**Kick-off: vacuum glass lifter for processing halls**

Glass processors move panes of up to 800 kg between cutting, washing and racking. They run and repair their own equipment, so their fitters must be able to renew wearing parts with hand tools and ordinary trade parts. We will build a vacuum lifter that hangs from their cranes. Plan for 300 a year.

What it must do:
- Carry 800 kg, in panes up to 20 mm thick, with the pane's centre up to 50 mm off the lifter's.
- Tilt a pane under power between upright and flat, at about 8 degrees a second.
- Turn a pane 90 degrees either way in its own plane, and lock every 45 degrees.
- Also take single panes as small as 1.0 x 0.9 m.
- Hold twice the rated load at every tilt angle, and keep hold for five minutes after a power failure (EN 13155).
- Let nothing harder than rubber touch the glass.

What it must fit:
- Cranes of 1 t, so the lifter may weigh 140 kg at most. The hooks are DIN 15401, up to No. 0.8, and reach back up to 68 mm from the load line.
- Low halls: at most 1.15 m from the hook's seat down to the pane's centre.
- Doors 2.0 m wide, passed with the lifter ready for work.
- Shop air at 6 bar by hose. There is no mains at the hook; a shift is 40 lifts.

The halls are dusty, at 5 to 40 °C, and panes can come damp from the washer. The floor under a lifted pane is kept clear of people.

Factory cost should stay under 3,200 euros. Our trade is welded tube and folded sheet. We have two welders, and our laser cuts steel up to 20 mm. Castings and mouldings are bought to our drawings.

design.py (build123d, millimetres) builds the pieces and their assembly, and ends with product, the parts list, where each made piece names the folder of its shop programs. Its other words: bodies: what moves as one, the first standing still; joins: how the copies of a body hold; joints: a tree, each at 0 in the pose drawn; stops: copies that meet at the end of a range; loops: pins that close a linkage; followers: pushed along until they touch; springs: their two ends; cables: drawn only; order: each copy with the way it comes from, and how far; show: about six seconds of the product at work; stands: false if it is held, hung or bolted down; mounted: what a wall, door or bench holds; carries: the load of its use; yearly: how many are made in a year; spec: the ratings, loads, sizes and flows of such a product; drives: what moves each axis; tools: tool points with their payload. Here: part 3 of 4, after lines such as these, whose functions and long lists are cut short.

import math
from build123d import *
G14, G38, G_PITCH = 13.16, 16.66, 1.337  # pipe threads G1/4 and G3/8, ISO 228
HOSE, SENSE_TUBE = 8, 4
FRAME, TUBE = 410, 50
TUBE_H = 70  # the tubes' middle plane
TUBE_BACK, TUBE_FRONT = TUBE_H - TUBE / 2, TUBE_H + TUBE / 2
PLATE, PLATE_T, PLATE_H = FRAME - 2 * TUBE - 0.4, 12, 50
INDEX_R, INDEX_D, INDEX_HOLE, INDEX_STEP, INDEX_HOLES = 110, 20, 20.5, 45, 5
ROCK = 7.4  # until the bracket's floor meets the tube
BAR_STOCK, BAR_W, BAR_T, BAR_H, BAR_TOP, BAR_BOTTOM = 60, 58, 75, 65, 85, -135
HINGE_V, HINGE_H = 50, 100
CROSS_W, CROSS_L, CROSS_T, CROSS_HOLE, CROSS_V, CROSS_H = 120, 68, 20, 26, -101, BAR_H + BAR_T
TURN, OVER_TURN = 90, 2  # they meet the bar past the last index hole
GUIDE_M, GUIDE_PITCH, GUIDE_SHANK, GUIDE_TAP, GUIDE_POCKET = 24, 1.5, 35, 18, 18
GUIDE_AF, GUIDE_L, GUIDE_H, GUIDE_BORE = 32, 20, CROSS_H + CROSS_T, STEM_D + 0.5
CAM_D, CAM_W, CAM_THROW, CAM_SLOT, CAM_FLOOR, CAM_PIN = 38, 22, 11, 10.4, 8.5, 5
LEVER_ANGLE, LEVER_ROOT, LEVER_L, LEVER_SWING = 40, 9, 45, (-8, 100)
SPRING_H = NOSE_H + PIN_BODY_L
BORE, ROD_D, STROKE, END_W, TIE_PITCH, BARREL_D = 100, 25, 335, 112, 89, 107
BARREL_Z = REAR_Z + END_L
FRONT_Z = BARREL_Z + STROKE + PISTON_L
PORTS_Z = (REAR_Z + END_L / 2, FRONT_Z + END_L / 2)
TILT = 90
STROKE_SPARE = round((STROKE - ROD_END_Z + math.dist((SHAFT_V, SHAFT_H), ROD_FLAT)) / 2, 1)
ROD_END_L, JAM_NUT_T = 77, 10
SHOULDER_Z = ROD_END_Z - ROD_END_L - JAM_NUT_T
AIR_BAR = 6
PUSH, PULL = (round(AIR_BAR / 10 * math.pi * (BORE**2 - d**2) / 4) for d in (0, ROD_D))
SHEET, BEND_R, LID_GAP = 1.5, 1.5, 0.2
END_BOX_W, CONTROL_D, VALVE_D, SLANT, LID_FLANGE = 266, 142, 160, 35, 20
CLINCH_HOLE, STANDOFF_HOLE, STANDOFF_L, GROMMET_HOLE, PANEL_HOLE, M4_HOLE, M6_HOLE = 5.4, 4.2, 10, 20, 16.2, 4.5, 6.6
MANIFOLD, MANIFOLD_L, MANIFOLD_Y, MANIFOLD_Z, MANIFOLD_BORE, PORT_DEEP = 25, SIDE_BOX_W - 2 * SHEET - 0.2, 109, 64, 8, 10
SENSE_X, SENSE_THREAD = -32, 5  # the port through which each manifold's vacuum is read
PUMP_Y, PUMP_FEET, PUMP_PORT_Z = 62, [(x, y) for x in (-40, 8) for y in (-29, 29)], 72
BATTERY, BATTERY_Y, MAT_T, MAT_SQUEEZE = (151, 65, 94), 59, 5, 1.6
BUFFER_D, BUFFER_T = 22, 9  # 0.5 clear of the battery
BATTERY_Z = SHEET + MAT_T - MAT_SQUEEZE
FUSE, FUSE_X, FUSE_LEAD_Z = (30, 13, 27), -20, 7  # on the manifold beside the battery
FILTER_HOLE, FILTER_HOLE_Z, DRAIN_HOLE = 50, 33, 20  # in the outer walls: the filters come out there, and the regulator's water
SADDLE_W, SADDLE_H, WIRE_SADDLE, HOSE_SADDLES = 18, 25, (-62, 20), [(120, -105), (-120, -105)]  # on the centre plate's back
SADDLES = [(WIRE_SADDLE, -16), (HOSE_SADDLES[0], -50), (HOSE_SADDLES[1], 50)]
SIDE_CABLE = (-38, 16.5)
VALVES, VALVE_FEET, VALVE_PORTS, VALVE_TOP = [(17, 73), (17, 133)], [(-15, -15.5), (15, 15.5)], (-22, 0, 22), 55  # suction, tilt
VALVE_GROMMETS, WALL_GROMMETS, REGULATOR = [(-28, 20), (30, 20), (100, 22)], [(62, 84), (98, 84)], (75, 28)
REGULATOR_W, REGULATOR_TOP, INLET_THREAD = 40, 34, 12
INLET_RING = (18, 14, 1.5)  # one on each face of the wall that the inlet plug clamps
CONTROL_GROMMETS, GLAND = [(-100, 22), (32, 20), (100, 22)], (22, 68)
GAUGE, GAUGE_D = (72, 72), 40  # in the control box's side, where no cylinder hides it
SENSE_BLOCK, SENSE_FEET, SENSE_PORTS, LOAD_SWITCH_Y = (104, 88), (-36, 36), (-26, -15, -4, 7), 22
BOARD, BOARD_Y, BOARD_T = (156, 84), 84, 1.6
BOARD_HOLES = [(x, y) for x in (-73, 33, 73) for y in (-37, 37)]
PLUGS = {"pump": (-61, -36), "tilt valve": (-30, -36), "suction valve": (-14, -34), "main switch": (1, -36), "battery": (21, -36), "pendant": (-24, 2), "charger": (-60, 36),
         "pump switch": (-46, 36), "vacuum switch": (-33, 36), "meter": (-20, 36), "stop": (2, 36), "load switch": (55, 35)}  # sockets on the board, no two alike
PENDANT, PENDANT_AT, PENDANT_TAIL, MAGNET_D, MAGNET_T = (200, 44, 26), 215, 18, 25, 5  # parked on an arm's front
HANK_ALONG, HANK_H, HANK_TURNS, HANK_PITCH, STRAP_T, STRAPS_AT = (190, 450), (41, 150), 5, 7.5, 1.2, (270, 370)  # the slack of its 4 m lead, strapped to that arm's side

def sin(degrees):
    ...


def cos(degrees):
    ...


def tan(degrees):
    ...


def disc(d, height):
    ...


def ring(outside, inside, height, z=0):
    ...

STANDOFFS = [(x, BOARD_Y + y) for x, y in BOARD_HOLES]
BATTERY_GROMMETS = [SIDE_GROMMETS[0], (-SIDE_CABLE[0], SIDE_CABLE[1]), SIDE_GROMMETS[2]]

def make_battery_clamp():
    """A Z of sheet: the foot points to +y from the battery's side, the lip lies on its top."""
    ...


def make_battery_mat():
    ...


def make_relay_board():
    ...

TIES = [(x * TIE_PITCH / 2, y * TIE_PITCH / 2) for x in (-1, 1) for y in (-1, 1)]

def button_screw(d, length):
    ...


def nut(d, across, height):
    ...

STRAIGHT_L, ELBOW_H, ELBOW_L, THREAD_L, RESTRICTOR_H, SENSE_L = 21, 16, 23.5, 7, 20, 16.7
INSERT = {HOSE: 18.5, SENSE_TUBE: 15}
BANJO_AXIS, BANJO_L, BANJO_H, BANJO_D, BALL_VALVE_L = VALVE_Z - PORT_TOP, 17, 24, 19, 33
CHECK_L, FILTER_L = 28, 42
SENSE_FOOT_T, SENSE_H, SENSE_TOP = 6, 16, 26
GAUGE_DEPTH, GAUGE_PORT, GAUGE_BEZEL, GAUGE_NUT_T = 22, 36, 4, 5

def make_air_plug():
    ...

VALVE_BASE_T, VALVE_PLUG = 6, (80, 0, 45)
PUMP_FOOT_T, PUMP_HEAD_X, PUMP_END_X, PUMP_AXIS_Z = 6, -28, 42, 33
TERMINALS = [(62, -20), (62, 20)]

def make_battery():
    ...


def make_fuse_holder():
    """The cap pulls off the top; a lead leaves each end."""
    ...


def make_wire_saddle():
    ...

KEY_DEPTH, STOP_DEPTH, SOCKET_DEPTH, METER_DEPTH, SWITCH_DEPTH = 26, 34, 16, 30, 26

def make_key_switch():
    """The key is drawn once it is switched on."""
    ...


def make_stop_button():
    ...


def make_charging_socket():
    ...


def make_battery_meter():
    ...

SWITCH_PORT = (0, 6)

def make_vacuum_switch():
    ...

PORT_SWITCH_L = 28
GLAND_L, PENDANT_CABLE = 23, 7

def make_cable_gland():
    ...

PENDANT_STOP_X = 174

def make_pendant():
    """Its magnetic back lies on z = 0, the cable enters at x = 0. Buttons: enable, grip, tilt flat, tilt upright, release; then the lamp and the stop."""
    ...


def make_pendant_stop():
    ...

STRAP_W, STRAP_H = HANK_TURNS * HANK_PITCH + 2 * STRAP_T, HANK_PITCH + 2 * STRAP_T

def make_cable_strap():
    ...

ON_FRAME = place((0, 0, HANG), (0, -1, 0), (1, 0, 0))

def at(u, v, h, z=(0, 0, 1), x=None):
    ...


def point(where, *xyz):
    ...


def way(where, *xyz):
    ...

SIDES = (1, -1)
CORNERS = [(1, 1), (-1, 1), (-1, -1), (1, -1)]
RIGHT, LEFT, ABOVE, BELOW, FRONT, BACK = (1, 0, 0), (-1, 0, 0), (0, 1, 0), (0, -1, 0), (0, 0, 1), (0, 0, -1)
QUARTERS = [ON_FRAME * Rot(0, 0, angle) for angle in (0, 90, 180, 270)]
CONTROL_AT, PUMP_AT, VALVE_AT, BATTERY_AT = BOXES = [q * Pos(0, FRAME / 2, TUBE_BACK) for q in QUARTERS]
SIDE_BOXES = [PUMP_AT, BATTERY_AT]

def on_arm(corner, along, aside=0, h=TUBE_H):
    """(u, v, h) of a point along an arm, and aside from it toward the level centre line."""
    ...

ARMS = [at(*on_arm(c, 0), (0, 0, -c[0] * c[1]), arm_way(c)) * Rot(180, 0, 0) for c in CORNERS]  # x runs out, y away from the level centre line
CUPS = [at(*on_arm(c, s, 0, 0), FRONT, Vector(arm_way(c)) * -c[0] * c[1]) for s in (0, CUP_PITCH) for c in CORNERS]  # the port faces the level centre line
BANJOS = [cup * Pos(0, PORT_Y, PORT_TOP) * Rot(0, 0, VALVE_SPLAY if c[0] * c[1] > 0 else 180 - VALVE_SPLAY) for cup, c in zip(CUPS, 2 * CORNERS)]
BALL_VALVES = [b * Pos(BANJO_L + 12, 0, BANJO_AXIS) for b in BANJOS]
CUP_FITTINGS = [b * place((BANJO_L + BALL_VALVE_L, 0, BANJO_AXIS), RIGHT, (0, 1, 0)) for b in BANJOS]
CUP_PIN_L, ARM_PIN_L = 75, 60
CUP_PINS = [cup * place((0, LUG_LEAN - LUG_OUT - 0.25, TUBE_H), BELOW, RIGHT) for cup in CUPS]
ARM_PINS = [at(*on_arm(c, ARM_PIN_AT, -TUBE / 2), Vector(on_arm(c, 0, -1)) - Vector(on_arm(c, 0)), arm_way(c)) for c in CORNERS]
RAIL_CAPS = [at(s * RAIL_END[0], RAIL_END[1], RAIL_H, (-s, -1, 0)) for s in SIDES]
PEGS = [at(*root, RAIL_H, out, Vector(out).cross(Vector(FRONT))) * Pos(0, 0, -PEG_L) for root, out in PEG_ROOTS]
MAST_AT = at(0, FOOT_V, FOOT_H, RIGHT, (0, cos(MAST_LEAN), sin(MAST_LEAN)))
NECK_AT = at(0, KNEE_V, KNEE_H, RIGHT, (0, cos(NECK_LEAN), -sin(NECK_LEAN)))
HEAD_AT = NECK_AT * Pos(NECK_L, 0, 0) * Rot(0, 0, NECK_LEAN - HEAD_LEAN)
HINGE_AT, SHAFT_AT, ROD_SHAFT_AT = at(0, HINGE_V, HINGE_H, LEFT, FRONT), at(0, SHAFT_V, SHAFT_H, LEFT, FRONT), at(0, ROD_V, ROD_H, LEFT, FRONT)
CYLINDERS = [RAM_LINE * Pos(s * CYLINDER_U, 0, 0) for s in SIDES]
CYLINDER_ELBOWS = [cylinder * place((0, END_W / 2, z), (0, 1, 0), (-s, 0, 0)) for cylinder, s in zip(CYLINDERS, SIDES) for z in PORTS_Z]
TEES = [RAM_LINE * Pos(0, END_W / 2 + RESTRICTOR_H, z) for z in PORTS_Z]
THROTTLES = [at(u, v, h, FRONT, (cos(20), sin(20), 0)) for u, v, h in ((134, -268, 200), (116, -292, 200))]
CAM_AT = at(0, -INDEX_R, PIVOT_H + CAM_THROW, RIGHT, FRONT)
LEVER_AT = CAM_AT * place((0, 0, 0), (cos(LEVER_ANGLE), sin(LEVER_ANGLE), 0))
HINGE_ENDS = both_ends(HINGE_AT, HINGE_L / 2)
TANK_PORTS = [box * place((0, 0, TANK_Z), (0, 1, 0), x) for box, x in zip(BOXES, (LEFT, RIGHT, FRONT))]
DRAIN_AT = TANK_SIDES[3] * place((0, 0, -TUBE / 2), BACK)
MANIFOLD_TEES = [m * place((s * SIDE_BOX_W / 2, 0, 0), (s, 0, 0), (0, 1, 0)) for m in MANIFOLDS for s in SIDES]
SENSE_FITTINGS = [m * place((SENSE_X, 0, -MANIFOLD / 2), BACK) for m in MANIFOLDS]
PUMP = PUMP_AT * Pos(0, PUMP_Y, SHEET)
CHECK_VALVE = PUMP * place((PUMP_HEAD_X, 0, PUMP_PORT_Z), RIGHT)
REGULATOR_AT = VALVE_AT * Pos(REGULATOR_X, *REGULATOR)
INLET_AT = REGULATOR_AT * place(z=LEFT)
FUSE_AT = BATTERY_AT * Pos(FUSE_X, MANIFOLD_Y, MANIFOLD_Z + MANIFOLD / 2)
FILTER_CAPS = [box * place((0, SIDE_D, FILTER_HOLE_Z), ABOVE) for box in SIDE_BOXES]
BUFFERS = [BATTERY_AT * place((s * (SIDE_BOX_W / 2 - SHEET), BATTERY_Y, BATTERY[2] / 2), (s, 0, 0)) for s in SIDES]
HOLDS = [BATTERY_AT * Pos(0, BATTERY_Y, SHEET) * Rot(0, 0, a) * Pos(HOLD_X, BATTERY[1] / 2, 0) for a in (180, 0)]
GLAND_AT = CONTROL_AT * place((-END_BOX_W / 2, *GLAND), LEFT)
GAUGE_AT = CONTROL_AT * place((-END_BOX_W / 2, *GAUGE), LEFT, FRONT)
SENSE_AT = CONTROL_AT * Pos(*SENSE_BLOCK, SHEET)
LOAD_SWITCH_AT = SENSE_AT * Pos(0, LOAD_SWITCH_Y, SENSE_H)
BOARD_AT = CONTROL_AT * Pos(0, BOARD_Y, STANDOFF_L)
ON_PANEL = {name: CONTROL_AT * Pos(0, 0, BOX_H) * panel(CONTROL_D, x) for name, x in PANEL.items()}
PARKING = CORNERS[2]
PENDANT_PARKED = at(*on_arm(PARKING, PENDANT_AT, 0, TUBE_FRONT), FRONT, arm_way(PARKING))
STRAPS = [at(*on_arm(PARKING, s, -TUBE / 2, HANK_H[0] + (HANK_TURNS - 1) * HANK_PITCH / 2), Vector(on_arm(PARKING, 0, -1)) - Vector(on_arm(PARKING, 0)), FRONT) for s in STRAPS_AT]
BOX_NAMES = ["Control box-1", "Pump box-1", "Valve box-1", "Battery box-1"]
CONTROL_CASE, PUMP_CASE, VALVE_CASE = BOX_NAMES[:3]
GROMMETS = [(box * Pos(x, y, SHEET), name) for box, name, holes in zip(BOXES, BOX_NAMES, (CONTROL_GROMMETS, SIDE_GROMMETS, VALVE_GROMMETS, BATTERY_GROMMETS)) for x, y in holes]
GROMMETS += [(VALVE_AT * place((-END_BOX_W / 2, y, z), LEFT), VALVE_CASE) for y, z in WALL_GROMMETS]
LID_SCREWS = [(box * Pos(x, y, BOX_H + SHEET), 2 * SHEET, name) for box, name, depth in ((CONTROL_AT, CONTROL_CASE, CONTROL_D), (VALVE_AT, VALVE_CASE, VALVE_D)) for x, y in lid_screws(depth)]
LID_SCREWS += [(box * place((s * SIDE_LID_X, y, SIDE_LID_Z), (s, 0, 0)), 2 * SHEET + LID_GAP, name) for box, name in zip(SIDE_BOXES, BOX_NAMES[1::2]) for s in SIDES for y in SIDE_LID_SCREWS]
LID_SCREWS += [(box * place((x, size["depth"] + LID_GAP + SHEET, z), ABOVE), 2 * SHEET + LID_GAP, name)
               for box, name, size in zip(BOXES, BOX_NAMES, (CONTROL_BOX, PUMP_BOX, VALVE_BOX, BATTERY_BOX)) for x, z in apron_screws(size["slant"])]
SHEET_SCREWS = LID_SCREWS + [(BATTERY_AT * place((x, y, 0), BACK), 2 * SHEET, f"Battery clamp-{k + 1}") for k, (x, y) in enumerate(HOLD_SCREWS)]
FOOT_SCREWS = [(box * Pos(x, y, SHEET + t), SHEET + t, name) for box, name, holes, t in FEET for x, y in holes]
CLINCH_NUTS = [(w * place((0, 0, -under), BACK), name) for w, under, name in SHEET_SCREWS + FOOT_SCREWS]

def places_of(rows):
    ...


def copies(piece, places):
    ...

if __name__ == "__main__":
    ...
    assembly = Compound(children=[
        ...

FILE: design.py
        INLET_AT * Pos(0, 0, 2 * INLET_RING[2] + SHEET) * make_air_plug(),  # Air inlet plug-1
        BATTERY_AT * Pos(0, BATTERY_Y, SHEET) * make_battery_mat(),  # Battery mat-1
        *copies(disc(BUFFER_D, -BUFFER_T), BUFFERS),  # Battery buffer
        BATTERY_AT * Pos(0, BATTERY_Y, BATTERY_Z) * make_battery(),  # Battery-1
        *copies(make_battery_clamp(), HOLDS),  # Battery clamp
        FUSE_AT * make_fuse_holder(),  # Battery fuse-1
        *copies(make_wire_saddle(), [at(*spot, PLATE_H, BACK, (cos(turn), sin(turn), 0)) for spot, turn in SADDLES]),  # Wire saddle
        *copies(ring(STANDOFF_HOLE, 3, STANDOFF_L), [CONTROL_AT * Pos(x, y, 0) for x, y in STANDOFFS]),  # Standoff
        BOARD_AT * make_relay_board(),  # Relay board-1
        *copies(button_screw(3, 6), [BOARD_AT * Pos(x, y, BOARD_T) for x, y in BOARD_HOLES]),  # Board screw, thread lock
        ON_PANEL["charger"] * make_charging_socket(),  # Charging socket-1
        ON_PANEL["stop"] * make_stop_button(),  # Stop button-1
        ON_PANEL["main switch"] * make_key_switch(),  # Main switch-1
        *copies(nut(16, 19, 3), [ON_PANEL[n] * Pos(0, 0, -SHEET - 3) for n in ("charger", "stop", "main switch")]),  # Panel nut
        ON_PANEL["meter"] * make_battery_meter(),  # Battery meter-1
        ON_PANEL["meter"] * Pos(0, 0, -SHEET - 4) * nut(22, 26, 4),  # Meter nut-1
        ON_PANEL["vacuum switch"] * make_vacuum_switch(),  # Vacuum switch-1
        GLAND_AT * make_cable_gland(),  # Cable gland-1
        GLAND_AT * Pos(0, 0, -SHEET - 5) * nut(16, 22, 5),  # Gland nut-1
        PENDANT_PARKED * make_pendant(),  # Pendant-1
        PENDANT_PARKED * Pos(PENDANT_STOP_X, 0, PENDANT[2]) * make_pendant_stop(),  # Pendant stop-1
        *copies(make_cable_strap(), STRAPS),  # Cable strap
        PENDANT_PARKED * Pos(PENDANT[0] / 2, 0, 0) * disc(MAGNET_D, MAGNET_T),  # Pendant magnet-1
    ])

# ---- Product ----

YELLOW, GREY = "#e9c80c paint", "#b9b9b2 paint"
S355, S235, DC01 = "structural steel S355", "mild steel S235", "steel DC01"


def made(material, finish, *names, **more):
    return {name: {"folder": name.lower().replace(" ", "_"), "material": material, "finish": finish, **more} for name in names}


def bought(name, material, finish, grams, *threads, **more):
    return {"bought": name, "material": material, "finish": finish, "grams": grams, **({"threads": list(threads)} if threads else {}), **more}


def male(d, pitch, start, end):
    return {"male": True, "d": d, "pitch": pitch, "from": list(start), "to": list(end)}


def female(d, pitch, start, end):
    return {**male(d, pitch, start, end), "male": False}


def stud(d=G14, pitch=G_PITCH, length=THREAD_L):
    return male(d, pitch, (0, 0, 0), (0, 0, -length))


AIR_CYLINDER = f"tie-rod air cylinder {BORE} x {STROKE}, cushioned, with rear eye, {PUSH} N at {AIR_BAR} bar"
ROD_END = "rod end SI20 T/K, female M20 x 1.5, bore 20, 42 kN"
NEEDLE_BEARING, THRUST_BEARING = "needle roller bearing HK 4020, drawn cup, 36 kN", "one-way thrust ball bearing 51106, 19 kN"
BALL_VALVE = "mini ball valve G1/4, male with thread sealant to female, T handle, 15 bar"
BANJO = "banjo elbow G1/4, male to female, swivelling on its hollow bolt, with captive O-rings"
BONDED_SEAL = "bonded seal G 1/4, 13.74 x 20.57 x 2.03, nitrile, 400 bar"
VACUUM_GAUGE = "flush panel vacuum gauge 40, -1 to 0 bar, 4 mm push-in"
PENDANT_STATION = "pendant station with five push buttons, green lamp 12 V and emergency stop, 3 A, magnetic back"
VACUUM_PUMP = "diaphragm vacuum pump 12 V DC 48 W, 40 l/min, -85 kPa"
SUCTION_VALVE = "latching 3/2 solenoid valve for vacuum, two coils 12 V DC 4.8 W, twin outlet, 8 mm push-in"
TILT_VALVE = "pneumatic solenoid valve 5/3, closed middle, two coils 12 V DC 3 W, 8 mm push-in"

pieces = {
    **made(S355, YELLOW, "Mast tube", "Mast neck", "Mast head", "Mast cap", "Lifting eye", "Cylinder shaft", "Cheek", "Cross plate", "Ear", "Rod shaft",
           "Frame tube", "Drain tube", "Centre plate", "Socket", "Box bracket", "Arm", "Spigot"),
    **made(S355, YELLOW, "Carrier bar", threads=[female(GUIDE_M, GUIDE_PITCH, (0, -INDEX_R, BAR_T), (0, -INDEX_R, BAR_T - GUIDE_TAP))]),
    **made(S235, YELLOW, "Handrail", "Rail cap", "Rail post", "Rail peg", "Stop peg"),
    **made("alloy steel 42CrMo4", "zinc steel", "Hinge pin", "Index pin"),
    **made("case-hardening steel 16MnCr5", "ground steel", "Spindle"),
    **made("steel C45", "zinc steel", "Spindle cap"),
    **made("steel C45", "zinc steel", "Lever cam", threads=[female(8, 1.25, *[(r * cos(LEVER_ANGLE), r * sin(LEVER_ANGLE), 0) for r in (CAM_D / 2, LEVER_ROOT - 2)])]),
    **made("steel C45", "zinc steel", "Pin guide", threads=[male(GUIDE_M, GUIDE_PITCH, (0, 0, -GUIDE_SHANK), (0, 0, GUIDE_TAP - GUIDE_SHANK))]),
    **made("phosphor bronze", "bronze", "Thrust washer"),
    **made("spring steel", "spring steel", "Index spring"),
    **made("silicone", "#9b9d9e plastic", "Suction cup"),
    **made("aluminium 5052-H32", "aluminium", "Cup plate"),
    **made("aluminium A380", "aluminium", "Cup bracket"),
    **made("fabric", "#2a5390 fabric", "Cover skirt", "Cover face"),
    **made(DC01, GREY, "Control box", "Pump box", "Valve box", "Battery box", "Control lid", "Valve lid", "Side lid"),
    **made(DC01, "zinc steel", "Battery clamp"),
    **made("stainless steel 304", "stainless steel", "Rating plate"),
    **made("foam", "black rubber", "Battery mat"),
    **made("aluminium 6061-T6", "anodised aluminium", "Manifold"),
    **made("FR4", "green plastic", "Relay board"),
    "Cylinder rear cap": bought(AIR_CYLINDER, "aluminium", "black paint", 1790, female(G38, G_PITCH, (0, END_W / 2, PORTS_Z[0]), (0, END_W / 2 - 11, PORTS_Z[0])), *[female(10, 1.5, (*t, PORTS_Z[0]), (*t, BARREL_Z)) for t in TIES]),
    "Cylinder front cap": bought(AIR_CYLINDER, "aluminium", "black paint", 960, female(G38, G_PITCH, (0, END_W / 2, PORTS_Z[1]), (0, END_W / 2 - 11, PORTS_Z[1])), *[female(10, 1.5, (*t, FRONT_Z), (*t, PORTS_Z[1])) for t in TIES]),
    "Cylinder barrel": bought(AIR_CYLINDER, "aluminium", "anodised aluminium", 1150),
    "Cylinder tie rod": bought(AIR_CYLINDER, "steel", "zinc steel", 250, male(10, 1.5, (0, 0, PORTS_Z[0]), (0, 0, BARREL_Z)), male(10, 1.5, (0, 0, FRONT_Z), (0, 0, PORTS_Z[1]))),
    "Cylinder rod bush": bought(AIR_CYLINDER, "bronze", "bronze", 28),
    "Cylinder rod seal": bought(AIR_CYLINDER, "rubber NBR", "black rubber", 3),
    "Cylinder rod": bought(AIR_CYLINDER, "chromed steel C45", "chrome", 1800, male(20, 1.5, (0, 0, SHOULDER_Z), (0, 0, SHOULDER_Z + 40))),
    "Cylinder piston": bought(AIR_CYLINDER, "aluminium", "aluminium", 750),
    "Cylinder piston seal": bought(AIR_CYLINDER, "rubber NBR", "black rubber", 13),
    "Cylinder guide ring": bought(AIR_CYLINDER, "acetal", "white plastic", 11),
    "Jam nut": {"bought": "ISO4035 M20x1.5"},
    "Rod end": bought(ROD_END, "zinc steel", "zinc steel", 286, female(20, 1.5, (0, 0, -ROD_END_L), (0, 0, 33 - ROD_END_L))),
    "Rod end ball": bought(ROD_END, "bearing steel", "chrome", 94),
    "Needle bearing cup": bought(NEEDLE_BEARING, "case-hardened sheet steel", "bright steel", 28),
    "Needle bearing needles": bought(NEEDLE_BEARING, "bearing steel 100Cr6", "bright steel", 23),
    "Thrust bearing housing washer": bought(THRUST_BEARING, "bearing steel 100Cr6", "ground steel", 25.5),
    "Thrust bearing shaft washer": bought(THRUST_BEARING, "bearing steel 100Cr6", "ground steel", 43.4),
    "Hinge bush": bought("wrapped composite bush 25 x 28 x 25", "mild steel strip with sintered bronze and PTFE lining", "tin-plated steel", 23.4),
    "Hinge shim": bought("shim ring 25 x 35 x 0.5, steel, DIN 988", "steel", "steel", 1.9),
    "Hinge washer": bought("large or penny washer ISO7093 M12, 37 x 3, zinc steel", "mild steel", "zinc steel", 22),
    "Keeper washer": bought("large or penny washer ISO7093 M10, 30 x 2.5, zinc steel", "mild steel", "zinc steel", 12.2),
    "Hinge screw, thread lock": {"bought": "ISO4762 M12x20", "finish": "blackened steel"},
    "Keeper screw, thread lock": {"bought": "ISO7380 M10x16", "finish": "blackened steel"},
    "Spindle screw, thread lock": {"bought": "ISO4762 M10x25", "finish": "blackened steel"},
    "Cap screw, thread lock": {"bought": "ISO4762 M8x20", "finish": "blackened steel"},
    "Cup screw, thread lock": {"bought": "ISO4762 M8x20", "finish": "zinc steel"},
    "Lever stud, thread lock": bought(f"stud DIN 976 M8 x {LEVER_L}, class 10.9", "alloy steel 42CrMo4", "blackened steel", 14, stud(8, 1.25, LEVER_L)),
    "Box screw, thread lock": {"bought": "ISO7380 M6x8"},
    "Sheet screw, thread lock": {"bought": "ISO7380 M4x6"},
    "Foot screw, thread lock": {"bought": "ISO7380 M4x10"},
    "Board screw, thread lock": {"bought": "ISO7380 M3x6"},
    "Clinch nut": {"bought": "CLINCH M4"},
    "Standoff": {"bought": f"STANDOFF M3x{STANDOFF_L}"},
    "Grease nipple": bought("straight grease nipple with an M6 thread", "zinc steel", "zinc steel", 3.1, stud(6, 1, 5.5)),
    "Lever pivot": bought("roll pin 5 x 20, slotted", "spring steel", "oiled spring steel", 1.8),
    "Ball knob": bought("ball knob DIN 319 C32, M8, red", "phenolic plastic", "red plastic", 24, female(8, 1.25, (0, 0, 0), (0, 0, 12))),
    "Arm pin": bought(f"clevis pin ISO2341 B 12 x {ARM_PIN_L}, 3.2 mm cross hole, zinc-plated", "free-cutting steel", "zinc steel", 62),
    "Pin washer": {"bought": "ISO7089 M12"},
    "Cup pin": bought(f"clevis pin ISO2341 B 12 x {CUP_PIN_L}, 3.2 mm cross hole, zinc-plated", "free-cutting steel", "zinc steel", 76),
    "R-clip": bought("R-clip 2.5 mm, for 9 to 13 mm pin, DIN11024, zinc-plated", "spring steel", "zinc steel", 4.1, flexible=True),
    "Friction washer": bought("self-adhesive rubber washer 13 x 24 x 4, 60 Shore A", "rubber NBR", "black rubber", 1.7),
    "Cover elastic": bought("elastic cord 4 mm, joined to a ring", "rubber NR", "#1d2c4a fabric", 8, flexible=True),
    "Tube plug": bought("ribbed tube end plug for tube 50 x 50 x 4.5", "polyethylene", "black plastic", 14),
    "Grommet": bought("open grommet, 15 mm bore, for a 20 mm hole in 1.5 mm sheet", "rubber", "black rubber", 1.9, flexible=True),
    "Blind grommet": bought(f"blind grommet for a {FILTER_HOLE} mm hole in 1.5 mm sheet, grey", "rubber", "#b9b9b2 plastic", 6, flexible=True),
    "Wire saddle": bought("self-adhesive wire saddle, 15 x 22 inside", "PA6", "white plastic", 1.3),
    "Cable strap": bought("self-adhesive hook-and-loop cable strap, 12 mm", "PA6", "black fabric", 1.2),
    "Battery fuse": bought("in-line mini blade fuse holder with cap and 10 A fuse", "PA6", "black plastic", 9),
    "Push-in fitting": bought("push-in pneumatic fitting G1/4, 8 mm tube, straight, with O-ring, 10 bar", "brass", "nickel", 23, stud()),
    "Sense fitting": bought("push-in pneumatic fitting M5, 4 mm tube, straight, with O-ring, 10 bar", "brass", "nickel", 7.6, stud(SENSE_THREAD, 0.8, 4)),
    "Sense block": bought("push-in distributor block, four 4 mm ports and one M5", "PBT", "black plastic", 24, female(SENSE_THREAD, 0.8, (0, LOAD_SWITCH_Y, SENSE_H), (0, LOAD_SWITCH_Y, SENSE_H - 7))),
    "Tank elbow": bought("push-in elbow G1/4 with O-ring, 8 mm tube, swivelling, 10 bar", "brass", "black plastic", 22, stud()),
    "Cylinder elbow": bought("meter-out flow control elbow G3/8 with O-ring, 8 mm tube, swivelling, lock nut, 10 bar", "brass", "black plastic", 55, stud(G38)),
    "Manifold tee": bought("push-in branch tee G1/4 with thread sealant, 8 mm tube, swivelling, self-sealing outlets", "brass", "nickel", 30, stud(length=THREAD_L + 2)),
    "Hose tee": bought("push-in union tee, 8 mm tube", "PBT", "black plastic", 12),
    "Throttle": bought("in-line one-way flow control valve, 8 mm push-in", "PBT", "black plastic", 28),

    "Cup elbow": bought(BANJO, "brass", "nickel", 34, female(G14, G_PITCH, (BANJO_L, 0, BANJO_AXIS), (BANJO_L - 9.5, 0, BANJO_AXIS))),
    "Cup elbow bolt": bought(BANJO, "brass", "nickel", 28, stud(length=9)),
    "Ball valve": bought(BALL_VALVE, "brass", "nickel", 62, male(G14, G_PITCH, (-21, 0, 0), (-12, 0, 0)), female(G14, G_PITCH, (21, 0, 0), (12, 0, 0))),
    "Ball valve handle": bought(BALL_VALVE, "aluminium", "black paint", 7),
    "Check valve": bought("check valve G1/4, male with O-ring to female, for vacuum", "brass", "nickel", 40, stud(), female(G14, G_PITCH, (0, 0, CHECK_L), (0, 0, CHECK_L - 9))),
    "Vacuum filter": bought("in-line vacuum filter G1/4 with O-ring to 8 mm push-in", "polycarbonate", "clear", 24, stud(length=THREAD_L - 1)),
    "Drain plug": bought("screw plug DIN908 G1/4, steel, hexagon socket 6", "steel", "zinc steel", 16, stud(length=12)),
    "Bonded seal ring": bought(BONDED_SEAL, "zinc steel", "zinc steel", 2),
    "Bonded seal lip": bought(BONDED_SEAL, "rubber NBR", "black rubber", 0.15),
    "Air inlet plug": bought("air coupling plug 7.2 mm, G1/4", "brass", "nickel", 24, stud(length=INLET_THREAD)),
    "Sealing ring": bought("flat sealing ring DIN 7603 14 x 18 x 1.5, copper", "copper", "copper", 1.4),
    "Filter regulator": bought("miniature air filter regulator G1/4, 0.5 to 8.5 bar, 8 mm push-in outlet", "aluminium", "grey paint", 210, female(G14, G_PITCH, (0, 0, 0), (10, 0, 0))),
    "Suction valve": bought(SUCTION_VALVE, "aluminium", "aluminium", 220),
    "Suction valve coil": bought(SUCTION_VALVE, "PA6 over copper", "black plastic", 95),
    "Tilt valve": bought(TILT_VALVE, "aluminium", "aluminium", 220),
    "Tilt valve coil": bought(TILT_VALVE, "PA6 over copper", "black plastic", 95),
    "Vacuum pump": bought(VACUUM_PUMP, "aluminium", "aluminium", 520, female(G14, G_PITCH, (PUMP_HEAD_X, 0, PUMP_PORT_Z), (PUMP_HEAD_X - 9, 0, PUMP_PORT_Z))),
    "Vacuum pump motor": bought(VACUUM_PUMP, "steel", "black paint", 480),
    "Battery": bought("sealed lead-acid battery 12 V 7 Ah", "ABS", "black plastic", 2100),
    "Charging socket": bought("GX16 panel socket, 2 pins, 7 A", "zinc alloy", "nickel", 12, stud(16, 1, 12)),
    "Stop button": bought("emergency stop button 16 mm, 30 mm head, twist release, 1 NC, 3 A", "PA6", "red plastic", 16, stud(16, 1, 12)),
    "Main switch": bought("key switch for a 16 mm hole, two positions, key free in both, 1 NO, 3 A", "zinc alloy", "chrome", 22, stud(16, 1, 12)),
    "Panel nut": bought("thin lock nut M16 x 1", "brass", "nickel", 2.8, female(16, 1, (0, 0, 0), (0, 0, 3))),
    "Battery meter": bought("panel voltmeter 22 mm, 5 to 60 V DC", "PC", "black plastic", 18, stud(22, 1, 12)),
    "Meter nut": bought("thin lock nut M22 x 1", "PA6", "black plastic", 1, female(22, 1, (0, 0, 0), (0, 0, 4))),
    "Vacuum switch": bought("digital vacuum switch 12 V DC, two NPN outputs 125 mA, snap-in panel case, 4 mm push-in", "PBT", "light grey plastic", 45),
    "Pump switch": bought("electronic vacuum switch G1/4 with O-ring, 12 V DC, one NPN output 125 mA", "brass", "nickel", 48, stud()),
    "Load switch": bought("miniature diaphragm vacuum switch M5 with O-ring, closes at -10 kPa, 1 NO, 0.5 A", "PBT", "black plastic", 12, stud(SENSE_THREAD, 0.8, 4)),
    "Vacuum gauge": bought(VACUUM_GAUGE, "ABS", "black plastic", 45, stud(GAUGE_D, 1.5, 10)),
    "Vacuum gauge dial": bought(VACUUM_GAUGE, "aluminium", "white paint", 1.3),
    "Gauge nut": bought(f"lock nut M{GAUGE_D} x 1.5", "PA6", "black plastic", 3.3, female(GAUGE_D, 1.5, (0, 0, 0), (0, 0, GAUGE_NUT_T))),
    "Cable gland": bought("nylon cable gland M16 x 1.5, for 7 mm cable", "PA6", "black plastic", 7, stud(16, 1.5, 8)),
    "Gland nut": bought("gland lock nut M16 x 1.5", "PA6", "black plastic", 1.3, female(16, 1.5, (0, 0, 0), (0, 0, 5))),
    "Pendant": bought(PENDANT_STATION, "ABS", "#e9c80c plastic", 220),
    "Pendant stop": bought(PENDANT_STATION, "PA6", "red plastic", 6),
    "Pendant magnet": {"bought": f"MAGNET {MAGNET_D}x{MAGNET_T}"},
    "Battery buffer": {"bought": f"FOOT {BUFFER_D}x{BUFFER_T}"},
}


def copy(name, *numbers):
    return [f"{name}-{n}" for n in numbers or (1,)]


def run_of(name, first, last):
    return copy(name, *range(first, last + 1))


def each(number, *names):
    return [f"{name}-{number}" for name in names]


RAMS, EIGHT, FOUR = {"right": 1, "left": 2}, range(1, 9), range(1, 5)
CUP_SCREW, CAP_SCREW, SPINDLE_SCREW, KEEPER_SCREW, HINGE_SCREW, LEVER_STUD, BOX_SCREW, SHEET_SCREW, FOOT_SCREW, BOARD_SCREW = (
    f"{name}, thread lock" for name in ("Cup screw", "Cap screw", "Spindle screw", "Keeper screw", "Hinge screw", "Lever stud", "Box screw", "Sheet screw", "Foot screw", "Board screw"))
PANEL_PARTS = each(1, "Charging socket", "Stop button", "Main switch", "Battery meter")
PANEL_NUTS = [*run_of("Panel nut", 1, 3), "Meter nut-1"]
TANK = [*run_of("Frame tube", 1, 3), "Drain tube-1"]
CUP_HOLDERS = run_of("Socket", 1, 4) + run_of("Arm", 1, 4)
SPOOL_VALVES = [[f"{name}-1", *copy(f"{name} coil", 1, 2)] for name in ("Suction valve", "Tilt valve")]


def cylinder_body(n):
    return each(n, "Cylinder rear cap", "Cylinder barrel", "Cylinder front cap", "Cylinder rod bush", "Cylinder rod seal") + run_of("Cylinder tie rod", 4 * n - 3, 4 * n)


def cylinder_rod(n):
    return each(n, "Cylinder rod", "Cylinder piston", "Cylinder piston seal", "Cylinder guide ring")


# Needles, thrust balls and rod-end balls go with their shafts. Hose tees and throttles hang in their hoses. Each arm pulls out once its pin is drawn
bodies = {
    "mast": ["Mast tube-1"],
    **{f"{side} cylinder": cylinder_body(n) + copy("Cylinder elbow", 2 * n - 1, 2 * n) + copy("Hose tee", 1, 2) * (n == 1) for side, n in RAMS.items()},
    **{f"{side} rod": cylinder_rod(n) + each(n, "Jam nut", "Rod end") for side, n in RAMS.items()},
    "carrier": [*each(1, "Carrier bar", "Cross plate", "Rod shaft", "Thrust bearing housing washer", "Grease nipple", "Pin guide", "Index spring"),
                *[c for n in (1, 2) for c in each(n, "Ear", "Hinge bush", "Needle bearing cup", "Rod end ball")], *copy("Keeper washer", 3, 4), *copy(KEEPER_SCREW, 3, 4)],
    "index pin": ["Index pin-1"],
    "lever": each(1, "Lever cam", "Lever pivot", LEVER_STUD, "Ball knob"),
    "frame": [*each(1, "Centre plate", "Spindle", "Thrust washer", "Thrust bearing shaft washer", "Spindle cap", "Handrail", "Control lid", "Rating plate", "Valve lid", "Drain plug", "Bonded seal ring",
                    "Bonded seal lip", "Vacuum pump", "Vacuum pump motor", "Check valve", "Filter regulator", "Air inlet plug", "Battery mat", "Battery", "Battery fuse", "Relay board", "Vacuum switch",
                    "Pump switch", "Load switch", "Sense block", "Vacuum gauge", "Vacuum gauge dial", "Gauge nut", "Cable gland", "Gland nut", "Pendant", "Pendant stop", "Pendant magnet"),
              *[c for n in (1, 2) for c in each(n, "Needle bearing needles", CAP_SCREW, "Stop peg", "Rail cap", "Side lid", "Manifold", "Vacuum filter", "Sense fitting", "Tank elbow", "Battery clamp",
                                                "Battery buffer", "Blind grommet", "Sealing ring", "Throttle", "Cable strap")],
              *[c for n in FOUR for c in each(n, "Socket", SPINDLE_SCREW, "Rail post", "Arm", "Spigot", "Tube plug", "Arm pin", "Pin washer", "Manifold tee")],
              *run_of("Box bracket", 1, 8), *run_of("Rail peg", 1, len(PEGS)), *run_of("R-clip", 9, 12), *run_of("Friction washer", 1, 16), *run_of(BOX_SCREW, 1, 16), *run_of("Grommet", 1, len(GROMMETS)),
              *run_of(SHEET_SCREW, 1, len(SHEET_SCREWS)), *run_of(FOOT_SCREW, 1, len(FOOT_SCREWS)), *run_of("Clinch nut", 1, len(CLINCH_NUTS)), *run_of("Wire saddle", 1, len(SADDLES)),
              *run_of("Standoff", 1, len(STANDOFFS)), *run_of(BOARD_SCREW, 1, len(STANDOFFS)), "Push-in fitting-9", *TANK, *BOX_NAMES, *SPOOL_VALVES[0], *SPOOL_VALVES[1], *PANEL_PARTS, *PANEL_NUTS],
    **{f"cup {n}": each(n, "Suction cup", "Cup plate", "Cup bracket", "Cup elbow", "Cup elbow bolt", "Ball valve", "Push-in fitting", "Cup pin", "R-clip", "Cover skirt", "Cover face", "Cover elastic")
       + run_of(CUP_SCREW, 6 * n - 5, 6 * n) for n in EIGHT},
    **{f"valve handle {n}": copy("Ball valve handle", n) for n in EIGHT},
}


def joined(how, base, *others):
    return [[other, base, how] for other in others]


SOCKET_TUBES = [TANK[k] for k in (3, 1, 1, 3)]
# Welds are MAG fillets of 4 mm, the mitres tight butt welds; the spigots are plug-welded, and dressed flush
joins = [
    *joined("weld", "Mast tube-1", "Mast neck-1", "Mast cap-1", "Cheek-1", "Cheek-2"),
    *joined("weld", "Mast neck-1", "Mast head-1", "Cylinder shaft-1"),
    *joined("weld", "Mast head-1", "Mast cap-2", "Lifting eye-1"),
    *joined("weld", "Cross plate-1", "Carrier bar-1", "Ear-1", "Ear-2"),
    *joined("weld", "Rod shaft-1", "Ear-1", "Ear-2"),
    *joined("press", "Carrier bar-1", *copy("Hinge bush", 1, 2), *copy("Needle bearing cup", 1, 2)),
    *joined("press", "Lever cam-1", "Lever pivot-1"),  # a roll pin, 5.5 across when free and drawn closed
    *joined("weld", "Centre plate-1", *copy("Stop peg", 1, 2)),
    *joined("weld", "Handrail-1", *run_of("Rail post", 1, 4), *run_of("Rail peg", 1, len(PEGS)), *copy("Rail cap", 1, 2)),
    *[j for n in FOUR for j in joined("weld", TANK[n - 1], TANK[n % 4], "Centre plate-1", *copy("Box bracket", 2 * n - 1, 2 * n))],
    *[j for n in FOUR for j in joined("weld", f"Socket-{n}", SOCKET_TUBES[n - 1], f"Rail post-{n}")],
    *[j for n in FOUR for j in joined("weld", f"Arm-{n}", f"Spigot-{n}") + joined("press", f"Arm-{n}", f"Tube plug-{n}")],  # the plugs' ribs are drawn as they lie in the tube
    *[[f"Suction cup-{n}", f"Cup plate-{n}", "overmould"] for n in EIGHT],
    *[j for n in EIGHT for j in joined("sew", f"Cover skirt-{n}", *each(n, "Cover face", "Cover elastic")) + joined("tie", f"Suction cup-{n}", f"Cover elastic-{n}")],  # the cord only grips the hub
    *[j for n in EIGHT for j in joined("glue", CUP_HOLDERS[n - 1], *copy("Friction washer", 2 * n - 1, 2 * n))],
    *[[f"Clinch nut-{k + 1}", holder, "press"] for k, (_, holder) in enumerate(CLINCH_NUTS)],
    *joined("press", CONTROL_CASE, *run_of("Standoff", 1, len(STANDOFFS))),
    ["Rating plate-1", "Control lid-1", "glue"],
    ["Vacuum switch-1", "Control lid-1", "snap"],
    ["Pendant magnet-1", "Pendant-1", "glue"],
    ["Pendant magnet-1", "Arm-3", "magnet"],
    *joined("glue", "Battery box-1", "Battery mat-1", *copy("Battery buffer", 1, 2)),
    ["Battery fuse-1", "Manifold-2", "glue"],  # by an adhesive pad
    *joined("glue", "Centre plate-1", *run_of("Wire saddle", 1, len(SADDLES))),
    *joined("glue", "Arm-3", *copy("Cable strap", 1, 2)),
    ["Thrust bearing shaft washer-1", "Spindle-1", "press"],
]

PIN_LIFT = GUIDE_H - GUIDE_SHANK - SPRING_H
RAM_RANGE = [-STROKE_SPARE, STROKE - STROKE_SPARE]
TURN_RANGE = [-TURN - OVER_TURN, TURN + OVER_TURN]


def hinge(name, on, moves, where, axis=FRONT, **more):
    return {"name": name, "type": "hinge", "on": on, "moves": moves, "at": point(where), "axis": way(where, *axis), **more}


def slide(name, on, moves, where, axis, **more):
    return {**hinge(name, on, moves, where, axis, **more), "type": "slide"}


joints = [
    hinge("tilt", "mast", "carrier", HINGE_AT, range=[0, TILT]),
    *[hinge(f"{side} swing", "mast", f"{side} cylinder", CYLINDERS[n - 1], RIGHT) for side, n in RAMS.items()],
    *[slide(f"{side} ram", f"{side} cylinder", f"{side} rod", CYLINDERS[n - 1] * Pos(0, 0, FRONT_Z), BACK, range=RAM_RANGE) for side, n in RAMS.items()],
    slide("lock", "carrier", "index pin", at(0, -INDEX_R, CROSS_H), FRONT, range=[0, PIN_LIFT]),
    hinge("lever", "index pin", "lever", CAM_AT * Pos(-CAM_THROW, 0, 0), range=list(LEVER_SWING), holds_by="hand"),
    hinge("rotation", "carrier", "frame", at(0, 0, HINGE_H), range=TURN_RANGE, after={"lever": LEVER_SWING[1]}, holds_by=["Index pin-1", "Centre plate-1"]),
    *[hinge(f"cup rock {n}", "frame", f"cup {n}", CUPS[n - 1] * Pos(0, 0, TUBE_H), ABOVE, range=[-ROCK, ROCK], holds_by=[f"Friction washer-{2 * n}", f"Cup bracket-{n}"]) for n in EIGHT],
    *[hinge(f"cup valve {n}", f"cup {n}", f"valve handle {n}", BALL_VALVES[n - 1], range=[0, 90], holds_by=each(n, "Ball valve handle", "Ball valve")) for n in EIGHT],
]


# ---- Hoses and cables ----

def on(body, where, *places):
    return [(body, (where * Pos(*p)).position) for p in places]


def cable(d, finish, *legs, bend=3.2):
    """A run through its corners, each rounded to so many diameters."""
    stations = [station for leg in legs for station in leg]
    ways = [(b[1] - a[1]).normalized() for a, b in zip(stations, stations[1:])]
    run = [(*stations[0], ways[0])]
    for (body, corner), before, after in zip(stations[1:], ways, ways[1:]):
        back = bend * d * tan(before.get_angle(after) / 2)
        if back > 0.1 and (corner - before * back - run[-1][1]).dot(before) > d:
            run.append((body, corner - before * back, before))
        run.append((body, corner + after * back, after))
    if (stations[-1][1] - run[-1][1]).dot(ways[-1]) < d and len(run) > 1:
        run.pop()
    run.append((*stations[-1], ways[-1]))
    return {"d": d, "finish": finish, "through": [[body, [round(c, 2) for c in p], [round(c, 4) for c in w]] for body, p, w in run]}


def hose(*legs):
    return cable(HOSE, "clear", *legs)


def coil(start, end, turns, phase=0, hand=1, radius=26):
    """Corners, four to a turn, that round off to a spiral hose; at phase 0 it starts in front of its axis."""
    axis = Vector(end) - Vector(start)
    side = axis.cross(Vector(FRONT)).normalized()
    front = side.cross(axis).normalized()
    angles = [phase + 90 * k for k in range(round(4 * turns) + 1)]
    return [tuple(Vector(start) + axis * (k / (len(angles) - 1)) + (front * cos(a) + side * hand * sin(a)) * radius * math.sqrt(2)) for k, a in enumerate(angles)]


def framed(where, *places):
    return on("frame", where, *places)


HOSE_Z, HOSE_UNDER, WIRE_UNDER = 84, -16, -10
PORT_Z, PUSHED, SENSE_PUSHED = SHEET + VALVE_TOP, INSERT[HOSE] - 0.5, INSERT[SENSE_TUBE] - 0.5


def valve_port(valve, port, z=HOSE_Z):
    """Out of a solenoid valve's port, and up to the first corner."""
    x, y = VALVES[valve]
    return framed(VALVE_AT, (x + VALVE_PORTS[port], y, PORT_Z - PUSHED), (x + VALVE_PORTS[port], y, z))


def elbow_mouth(where, lead, body="frame", side=1, height=ELBOW_H):
    return on(body, where, (side * (ELBOW_L - PUSHED), 0, height), (side * (ELBOW_L + lead), 0, height))


def cup_mouth(n, lead):
    return on(f"cup {n}", CUP_FITTINGS[n - 1], (0, 0, STRAIGHT_L + lead), (0, 0, STRAIGHT_L - PUSHED))


CORNER_TEES = [MANIFOLD_TEES[k] for k in (3, 0, 1, 2)]
vacuum_hoses = [
    hose(framed(CHECK_VALVE, (0, 0, CHECK_L + STRAIGHT_L - PUSHED), (0, 0, CHECK_L + STRAIGHT_L + 36)), elbow_mouth(TANK_PORTS[1], 33.5)[::-1]),
    hose(elbow_mouth(TANK_PORTS[2], 35.5), valve_port(0, 1)[::-1]),
    *[hose(valve_port(0, port), framed(VALVE_AT, (*hole, HOSE_Z), (*hole, HOSE_UNDER)), framed(ON_FRAME, (*saddle, PLATE_H - SADDLE_H + 6)),
           framed(box, (0, MANIFOLD_Y, HOSE_UNDER), (0, MANIFOLD_Y, MANIFOLD_Z - MANIFOLD / 2 - FILTER_L + PUSHED)))
      for port, hole, saddle, box in zip((0, 2), VALVE_GROMMETS, HOSE_SADDLES, (BATTERY_AT, PUMP_AT))],
    *[hose(elbow_mouth(CORNER_TEES[n - 1], 35, side=-1), cup_mouth(n, 30)) for n in FOUR],
    *[hose(elbow_mouth(CORNER_TEES[n - 1], 30), framed(ON_FRAME, *coil(on_arm(c, 75, 112, 62), on_arm(c, 400, 92, 62), 5, 45, -c[0] * c[1])), cup_mouth(n + 4, 45)) for n, c in zip(FOUR, CORNERS)],
]


def throttle_mouth(n, side, lead):
    return framed(THROTTLES[n], (side * (ELBOW_L - PUSHED), 0, 0), (side * (ELBOW_L + lead), 0, 0))


def into_valve_box(n, *corners):
    y, z = WALL_GROMMETS[n]
    return hose(throttle_mouth(n, 1, 30), framed(VALVE_AT, (-END_BOX_W / 2 - 50 + 14 * n, y, z), *corners), valve_port(1, 2 - 2 * n)[::-1])


def lower_coil(drop):
    """Both hoses lie side by side in this one."""
    return on("right rod", ON_FRAME, *coil((22, 285 - drop, 347), (22, -85 - drop, 347), 6, 0, radius=30))


UPPER_COIL, LAST_COIL = ((0, 690, 334), (10, 400, 334)), ((25, -150, 335), (55, -215, 262))
air_hoses = [
    hose(framed(REGULATOR_AT, (REGULATOR_W / 2, 0, REGULATOR_TOP - PUSHED), (REGULATOR_W / 2, 0, 68)), valve_port(1, 1, 96)[::-1]),
    into_valve_box(0, (-85, WALL_GROMMETS[0][0], HOSE_Z), (-28, 89, HOSE_Z), (12, 93, HOSE_Z)),
    into_valve_box(1, (-65, WALL_GROMMETS[1][0], HOSE_Z)),
    hose(on("right cylinder", TEES[0], (0, 0, ELBOW_L - PUSHED), (0, 0, ELBOW_L + 22)), on("right cylinder", ON_FRAME, *coil(*UPPER_COIL, 5, 0)),
         lower_coil(0), framed(ON_FRAME, *coil(*LAST_COIL, 2, 90)), throttle_mouth(0, -1, 35)[::-1]),
    hose(on("right cylinder", TEES[1], (0, 0, ELBOW_L - PUSHED), (0, 0, ELBOW_L + 22)), lower_coil(HOSE + 2), framed(ON_FRAME, *coil(*LAST_COIL, 2, 270)), throttle_mouth(1, -1, 46)[::-1]),
    *[hose(elbow_mouth(CYLINDER_ELBOWS[2 * n - 2 + k], 0, f"{side} cylinder", height=RESTRICTOR_H)[:1], on("right cylinder", TEES[k], (SIDES[n - 1] * (ELBOW_L - PUSHED), 0, 0))) for side, n in RAMS.items() for k in (0, 1)],
]


def plug(name, z, aside=0):
    """Down into a socket on the board, from a corner at that height in the control box."""
    x, y = PLUGS[name]
    return framed(BOARD_AT, (x + aside, y, z - STANDOFF_L), (x + aside, y, BOARD_T))


def through_floors(box, hole, z, entry, shift=(0, 0), under=WIRE_UNDER, via=()):
    """Down through one box's floor, behind the frame, and up into the control box."""
    (x, y), (u, v) = [(p[0] + shift[0], p[1] + shift[1]) for p in (hole, CONTROL_GROMMETS[entry])]
    return framed(box, (x, y, z), (x, y, under)) + framed(ON_FRAME, *[(a + shift[0], b, TUBE_BACK + under + 6.5) for a, b in via]) + framed(CONTROL_AT, (u, v, under), (u, v, 60))


def coil_cable(valve, side, z, *corners):
    x, y = VALVES[valve]
    plug_x, shift = x + side * (VALVE_PLUG[0] - 3), (2.3 * side, 2.3 - 4.6 * valve)
    return cable(4, "black rubber", framed(VALVE_AT, (plug_x, y, SHEET + VALVE_PLUG[2]), (plug_x, y, z), *[(*c, z) for c in corners]),
                 through_floors(VALVE_AT, VALVE_GROMMETS[2], z, 1, shift, WIRE_UNDER - 4.5 * valve, [(-92, -160), WIRE_SADDLE]), plug(("suction valve", "tilt valve")[valve], 60, 2 * side))


def panel_cable(name, depth, z, offset=(0, 0)):
    return cable(3.5, "black rubber", framed(ON_PANEL[name], (*offset, -depth), (*offset, -depth - 16)), plug(name, z))


def switch_cable(name, where, z, *corners):
    return cable(3.5, "black rubber", framed(where, (0, 0, PORT_SWITCH_L), (0, 0, PORT_SWITCH_L + 13)), framed(CONTROL_AT, *corners), plug(name, z))


def sense_tube(port, z, *legs):
    """Through its legs to a corner at that height in the control box, and down into the block."""
    return cable(SENSE_TUBE, "clear", *legs, framed(SENSE_AT, (0, SENSE_PORTS[port], z - SHEET), (0, SENSE_PORTS[port], SENSE_TOP - SENSE_PUSHED)))


def from_manifold(n, entry, shift, top):
    u, v = CONTROL_GROMMETS[entry][0] + shift[0], CONTROL_GROMMETS[entry][1] + shift[1]
    return framed(SENSE_FITTINGS[n], (0, 0, SENSE_L - SENSE_PUSHED)) + framed(SIDE_BOXES[n], (SENSE_X, MANIFOLD_Y, WIRE_UNDER + 1)) + framed(CONTROL_AT, (u, v, WIRE_UNDER + 1), (u, v, top))


sense_tubes = [
    sense_tube(0, 50, from_manifold(1, 2, (1, 4.5), 50)),
    sense_tube(1, 48, from_manifold(0, 0, (-2, 5), 48), framed(CONTROL_AT, (-84, 66, 48))),
    sense_tube(2, 80, framed(GAUGE_AT, (0, 0, SENSE_PUSHED - GAUGE_PORT), (0, 0, -GAUGE_PORT - 16)), framed(CONTROL_AT, (-50, GAUGE[0], 80))),
    sense_tube(3, 48, framed(ON_PANEL["vacuum switch"], (*SWITCH_PORT, SENSE_PUSHED - SWITCH_DEPTH - 10), (*SWITCH_PORT, -SWITCH_DEPTH - 28))),
]

TERMINAL_Z = BATTERY_Z + BATTERY[2] + 3.4


def terminal(n):
    """Each takes an insulated push-on receptacle."""
    return TERMINALS[n][0] - 4, BATTERY_Y + TERMINALS[n][1], TERMINAL_Z


def fuse_end(side, out, z=MANIFOLD_Z + MANIFOLD / 2 + FUSE_LEAD_Z):
    return FUSE_X + side * (FUSE[0] / 2 + out), MANIFOLD_Y, z


def battery_lead(finish, aside, *corners):
    return cable(3, finish, framed(BATTERY_AT, *corners), through_floors(BATTERY_AT, BATTERY_GROMMETS[1], TERMINAL_Z, 2, (aside, 0)), plug("battery", 60, aside))


def hank():
    """The lead comes behind the arm, is wound inward beside it, and goes over its turns to the pendant."""
    aside, (near, far), (low, high) = -TUBE / 2 - STRAP_H / 2, HANK_ALONG, HANK_H
    corners = [(150, 40, low), (165, aside, low)]
    for k in range(HANK_TURNS):
        step = k * HANK_PITCH
        corners += [(far - step, aside, low + step), (far - step, aside, high - step), (near + step, aside, high - step), (near + step, aside, low + step + HANK_PITCH)]
    corners[-2:] = [(far - 110, aside, high - step), (far - 170, aside - 8, high - 12), (near - 40, aside - 8, high - 12), (near - 40, 0, TUBE_FRONT + PENDANT[2] / 2)]
    return [on_arm(PARKING, *corner) for corner in corners]


PENDANT_RUN = [(-215, FRAME / 2 + GLAND[0], TUBE_BACK + GLAND[1]), (-270, 250, 120), (-315, 292, 120), (-362, 250, 120), (-388, 170, 118), (-402, 60, 112), (-425, -60, 105), (-436, -160, 85), (-432, -250, 45), *hank()]
wires = [
    battery_lead("black plastic", 2, terminal(0), (BATTERY_GROMMETS[1][0] + 2, terminal(0)[1], TERMINAL_Z)),
    cable(3, "red plastic", framed(BATTERY_AT, terminal(1), (44, terminal(1)[1], TERMINAL_Z), (44, MANIFOLD_Y, TERMINAL_Z), fuse_end(1, 30, TERMINAL_Z), fuse_end(1, 10), fuse_end(1, 0))),
    battery_lead("red plastic", -2, fuse_end(-1, 0), fuse_end(-1, 8), fuse_end(-1, 34, TERMINAL_Z + 1), (fuse_end(-1, 34)[0], BATTERY_Y, TERMINAL_Z), (BATTERY_GROMMETS[1][0] - 2, BATTERY_Y, TERMINAL_Z)),
    cable(6, "black rubber", framed(PUMP, (PUMP_END_X - 10, -27, PUMP_AXIS_Z + 6), (PUMP_END_X - 10, -27, 60)), through_floors(PUMP_AT, SIDE_CABLE, SHEET + 60, 0, under=-11), plug("pump", 60)),
    coil_cable(0, 1, 62), coil_cable(0, -1, 62, (-33, 98), (66, 98)), coil_cable(1, 1, 70), coil_cable(1, -1, 70, (-33, 104), (74, 104)),
    panel_cable("charger", SOCKET_DEPTH, 36), panel_cable("vacuum switch", SWITCH_DEPTH, 46, (0, -8)), panel_cable("meter", METER_DEPTH, 36),
    panel_cable("stop", STOP_DEPTH, 36), panel_cable("main switch", KEY_DEPTH, 72),
    switch_cable("pump switch", TANK_PORTS[0], 54, (0, 41, 54), (-10, 80, 54), (-14, 104, 42)), switch_cable("load switch", LOAD_SWITCH_AT, 58),
    cable(PENDANT_CABLE, "black rubber", plug("pendant", GLAND[1])[::-1], framed(GLAND_AT, (0, 0, -30), (0, 0, -4)), framed(ON_FRAME, *PENDANT_RUN), framed(PENDANT_PARKED, (-PENDANT_TAIL, 0, PENDANT[2] / 2))),
]


# ---- Order of assembly ----

def put(names, where=ON_FRAME, side=FRONT, travel=60, **more):
    return {"put": [names] if isinstance(names, str) else list(names), "from": way(where, *side), "travel": travel, **more}


def group(name, first, steps, where=ON_FRAME, side=FRONT, travel=60):
    """Built aside, then fitted as one."""
    return [{"group": name, "steps": [{"put": [first] if isinstance(first, str) else first}, *steps]}, put("@" + name, where, side, travel)]


def put_each(name, places, side=FRONT, travel=60, first=1):
    return [put(f"{name}-{first + k}", where, side, travel) for k, where in enumerate(places)]


def pressed_into(holder, name, rows, travel):
    return [put(f"{name}-{k + 1}", where, travel=travel) for k, (where, piece) in enumerate(rows) if piece == holder]


def box_steps(n):
    box, where = BOX_NAMES[n], BOXES[n]
    standoffs = [put(run_of("Standoff", 1, len(STANDOFFS)), where, BACK, 15)] * (box == CONTROL_CASE)
    steps = pressed_into(box, "Clinch nut", CLINCH_NUTS, 5) + standoffs + pressed_into(box, "Grommet", GROMMETS, 8)
    return [*group(box[:-2].lower(), box, steps, travel=130), put(run_of(BOX_SCREW, 4 * n + 1, 4 * n + 4), travel=15)]


def cup_steps(n):
    cup, banjo = CUPS[n - 1], BANJOS[n - 1]
    vulcanised = {"put": [f"Suction cup-{n}"], "in_place": "poured"}  # pressed round its plate in the mould
    valve = [put(each(n, "Ball valve", "Ball valve handle"), banjo, RIGHT, 15), put(f"Push-in fitting-{n}", banjo, RIGHT, 15)]
    steps = [vulcanised, put(f"Cup bracket-{n}", travel=15), put(run_of(CUP_SCREW, 6 * n - 5, 6 * n), travel=25), *group(f"cup valve {n}", each(n, "Cup elbow", "Cup elbow bolt"), valve, travel=15)]
    return [put(f"Friction washer-{2 * n - 1}", cup, ABOVE, 10), put(f"Friction washer-{2 * n}", cup, BELOW, 10), *group(f"cup {n}", f"Cup plate-{n}", steps, side=BACK, travel=90),
            put(f"Cup pin-{n}", CUP_PINS[n - 1], travel=CUP_PIN_L + 2), put(f"R-clip-{n}", CUP_PINS[n - 1], LEFT, 30),
            *group(f"cover {n}", f"Cover skirt-{n}", [put(f"Cover face-{n}", side=BACK, travel=10)], side=BACK, travel=40), {"put": [f"Cover elastic-{n}"], "in_place": "threaded"}]


def cylinder_steps(side, n):
    cylinder = CYLINDERS[n - 1]
    steps = [put(f"Jam nut-{n}", cylinder, travel=45), put(each(n, "Rod end", "Rod end ball"), cylinder, travel=35), put(copy("Cylinder elbow", 2 * n - 1, 2 * n), cylinder, ABOVE, 15)]
    out = RIGHT if n == 1 else LEFT
    return [*group(f"{side} cylinder", cylinder_body(n) + cylinder_rod(n), steps, side=out, travel=60), put(copy("Keeper washer", 3 - n, 5 - n), side=out, travel=10), put(copy(KEEPER_SCREW, 3 - n, 5 - n), side=out, travel=25)]


def needle_bearing(n):
    return put(each(n, "Needle bearing cup", "Needle bearing needles"), side=BACK, travel=65)


# The weldments are bored and coated before anything is pressed or screwed to them; hoses and cables are laid before the lids go on
order = [
    {"put": ["Centre plate-1"]},
    *[put(tube, q, ABOVE) for tube, q in zip(TANK, QUARTERS)], *put_each("Socket", ARMS, RIGHT), put(run_of("Box bracket", 1, 8), side=BACK, travel=10),
    put(run_of("Rail post", 1, 4) + copy("Stop peg", 1, 2), travel=20),
    *group("handrail", "Handrail-1", [*put_each("Rail peg", PEGS, BACK, 10), *put_each("Rail cap", RAIL_CAPS, travel=10)], travel=20),
    put("Spindle-1", side=BACK, travel=100), put(run_of(SPINDLE_SCREW, 1, 4), side=BACK, travel=30),
    put(each(1, "Bonded seal ring", "Bonded seal lip"), DRAIN_AT, travel=10), put("Drain plug-1", DRAIN_AT, travel=15),
    *[step for n in range(4) for step in box_steps(n)], put("Pump switch-1", TANK_PORTS[0], travel=15), *put_each("Tank elbow", TANK_PORTS[1:], travel=15),
    *group("pump", each(1, "Vacuum pump", "Vacuum pump motor"), [put("Check valve-1", CHECK_VALVE, travel=10), put("Push-in fitting-9", CHECK_VALVE, travel=10)], travel=120),
    put(run_of(FOOT_SCREW, 1, 4), travel=120),
    put(["Battery mat-1", *copy("Battery buffer", 1, 2)], travel=120), put("Battery-1", travel=120),
    *[step for hold in copy("Battery clamp", 1, 2) for step in group(hold.lower(), hold, pressed_into(hold, "Clinch nut", CLINCH_NUTS, 5), travel=120)],
    put(run_of(SHEET_SCREW, len(LID_SCREWS) + 1, len(SHEET_SCREWS)), side=BACK, travel=12),
    *[step for n in (1, 2) for step in group(f"manifold {n}", f"Manifold-{n}", [put(each(n, "Vacuum filter", "Sense fitting"), side=BACK, travel=10)], travel=120)],
    *put_each("Manifold tee", MANIFOLD_TEES, travel=12), *put_each("Blind grommet", FILTER_CAPS, travel=8), put("Battery fuse-1", travel=40), put(run_of("Wire saddle", 1, len(SADDLES)), side=BACK, travel=10),
    *[{"put": [name], "path": [way(VALVE_AT, 21, 0, 0), way(VALVE_AT, 0, 0, 120)]} for name in each(1, "Sealing ring", "Filter regulator")],
    put("Sealing ring-2", VALVE_AT, LEFT, 10), put("Air inlet plug-1", VALVE_AT, LEFT, 15),
    put(SPOOL_VALVES[0], travel=120), put(SPOOL_VALVES[1], travel=120), put(run_of(FOOT_SCREW, 5, 8), travel=120),
    put("Relay board-1", travel=120), put(run_of(BOARD_SCREW, 1, len(STANDOFFS)), travel=10),
    *group("sense block", "Sense block-1", [put("Load switch-1", travel=10)], travel=120), put(run_of(FOOT_SCREW, 9, 10), travel=120),
    put(each(1, "Vacuum gauge", "Vacuum gauge dial"), GAUGE_AT, travel=GAUGE_PORT + 2), {"put": ["Gauge nut-1"], "path": [way(CONTROL_AT, GAUGE_PORT + 2, 0, 0), way(CONTROL_AT, 0, 0, 70)]},
    put("Cable gland-1", GLAND_AT, travel=12), {"put": ["Gland nut-1"], "path": [way(CONTROL_AT, 22, 0, 0), way(CONTROL_AT, 0, 0, 70)]},
    *group("control panel", "Control lid-1", [put([*PANEL_PARTS, "Vacuum switch-1"], ON_PANEL["stop"], travel=40), put(PANEL_NUTS, ON_PANEL["stop"], BACK, 35), put("Rating plate-1", travel=5)], ON_PANEL["stop"], travel=50),
    put(["Valve lid-1", "Side lid-1", "Side lid-2"], travel=40), *put_each(SHEET_SCREW, places_of(LID_SCREWS), travel=12),
    put("Thrust washer-1", travel=90),
    *group("carrier", "Carrier bar-1", [
        put("Cross plate-1", travel=10), put("Ear-1", side=LEFT, travel=10), put("Ear-2", side=RIGHT, travel=10), put("Rod shaft-1", side=RIGHT, travel=190),
        put("Hinge bush-1", side=LEFT, travel=30), put("Hinge bush-2", side=RIGHT, travel=30), needle_bearing(2), needle_bearing(1), put("Grease nipple-1", side=RIGHT, travel=10),
        put("Pin guide-1", travel=40), put("Index spring-1", side=BACK, travel=100), put("Index pin-1", side=BACK, travel=135),
        put("Lever cam-1", travel=20), put("Lever pivot-1", side=RIGHT, travel=25), put(f"{LEVER_STUD}-1", LEVER_AT, travel=12), put("Ball knob-1", LEVER_AT, travel=14)], travel=90),
    put(each(1, "Thrust bearing housing washer", "Thrust bearing shaft washer"), travel=15), put("Spindle cap-1", travel=10), put(copy(CAP_SCREW, 1, 2), travel=30),
    put("Hinge shim-1", side=LEFT, travel=10), put("Hinge shim-2", side=RIGHT, travel=10),
    *group("mast", "Mast tube-1", [
        put("Mast cap-1", MAST_AT, LEFT, 10), put("Cheek-1", side=LEFT, travel=10), put("Cheek-2", side=RIGHT, travel=10), put("Mast neck-1", NECK_AT, RIGHT, 10),
        put("Cylinder shaft-1", side=RIGHT, travel=150), put("Mast head-1", HEAD_AT, RIGHT, 10), put("Mast cap-2", HEAD_AT, RIGHT, 10), put("Lifting eye-1", side=ABOVE, travel=140)], travel=90),
    put("Hinge pin-1", side=RIGHT, travel=95), *put_each("Hinge washer", HINGE_ENDS, travel=10), *put_each(HINGE_SCREW, HINGE_ENDS, travel=25),
    *[step for side, n in RAMS.items() for step in cylinder_steps(side, n)],
    put([*copy("Hose tee", 1, 2), *copy("Throttle", 1, 2)], travel=20),
    *[step for n, arm in zip(FOUR, ARMS) for step in group(f"arm {n}", f"Arm-{n}", [put(f"Spigot-{n}", arm, LEFT, 110), put(f"Tube plug-{n}", arm, RIGHT, 20)], arm, RIGHT, 160)],
    *put_each("Arm pin", ARM_PINS, travel=ARM_PIN_L + 2), *put_each("Pin washer", ARM_PINS, BACK, 12), *put_each("R-clip", ARM_PINS, LEFT, 30, first=9),
    *[step for n in EIGHT for step in cup_steps(n)],
    *group("pendant", each(1, "Pendant", "Pendant stop"), [put("Pendant magnet-1", side=BACK, travel=10)], travel=10), *put_each("Cable strap", STRAPS, travel=10),
]
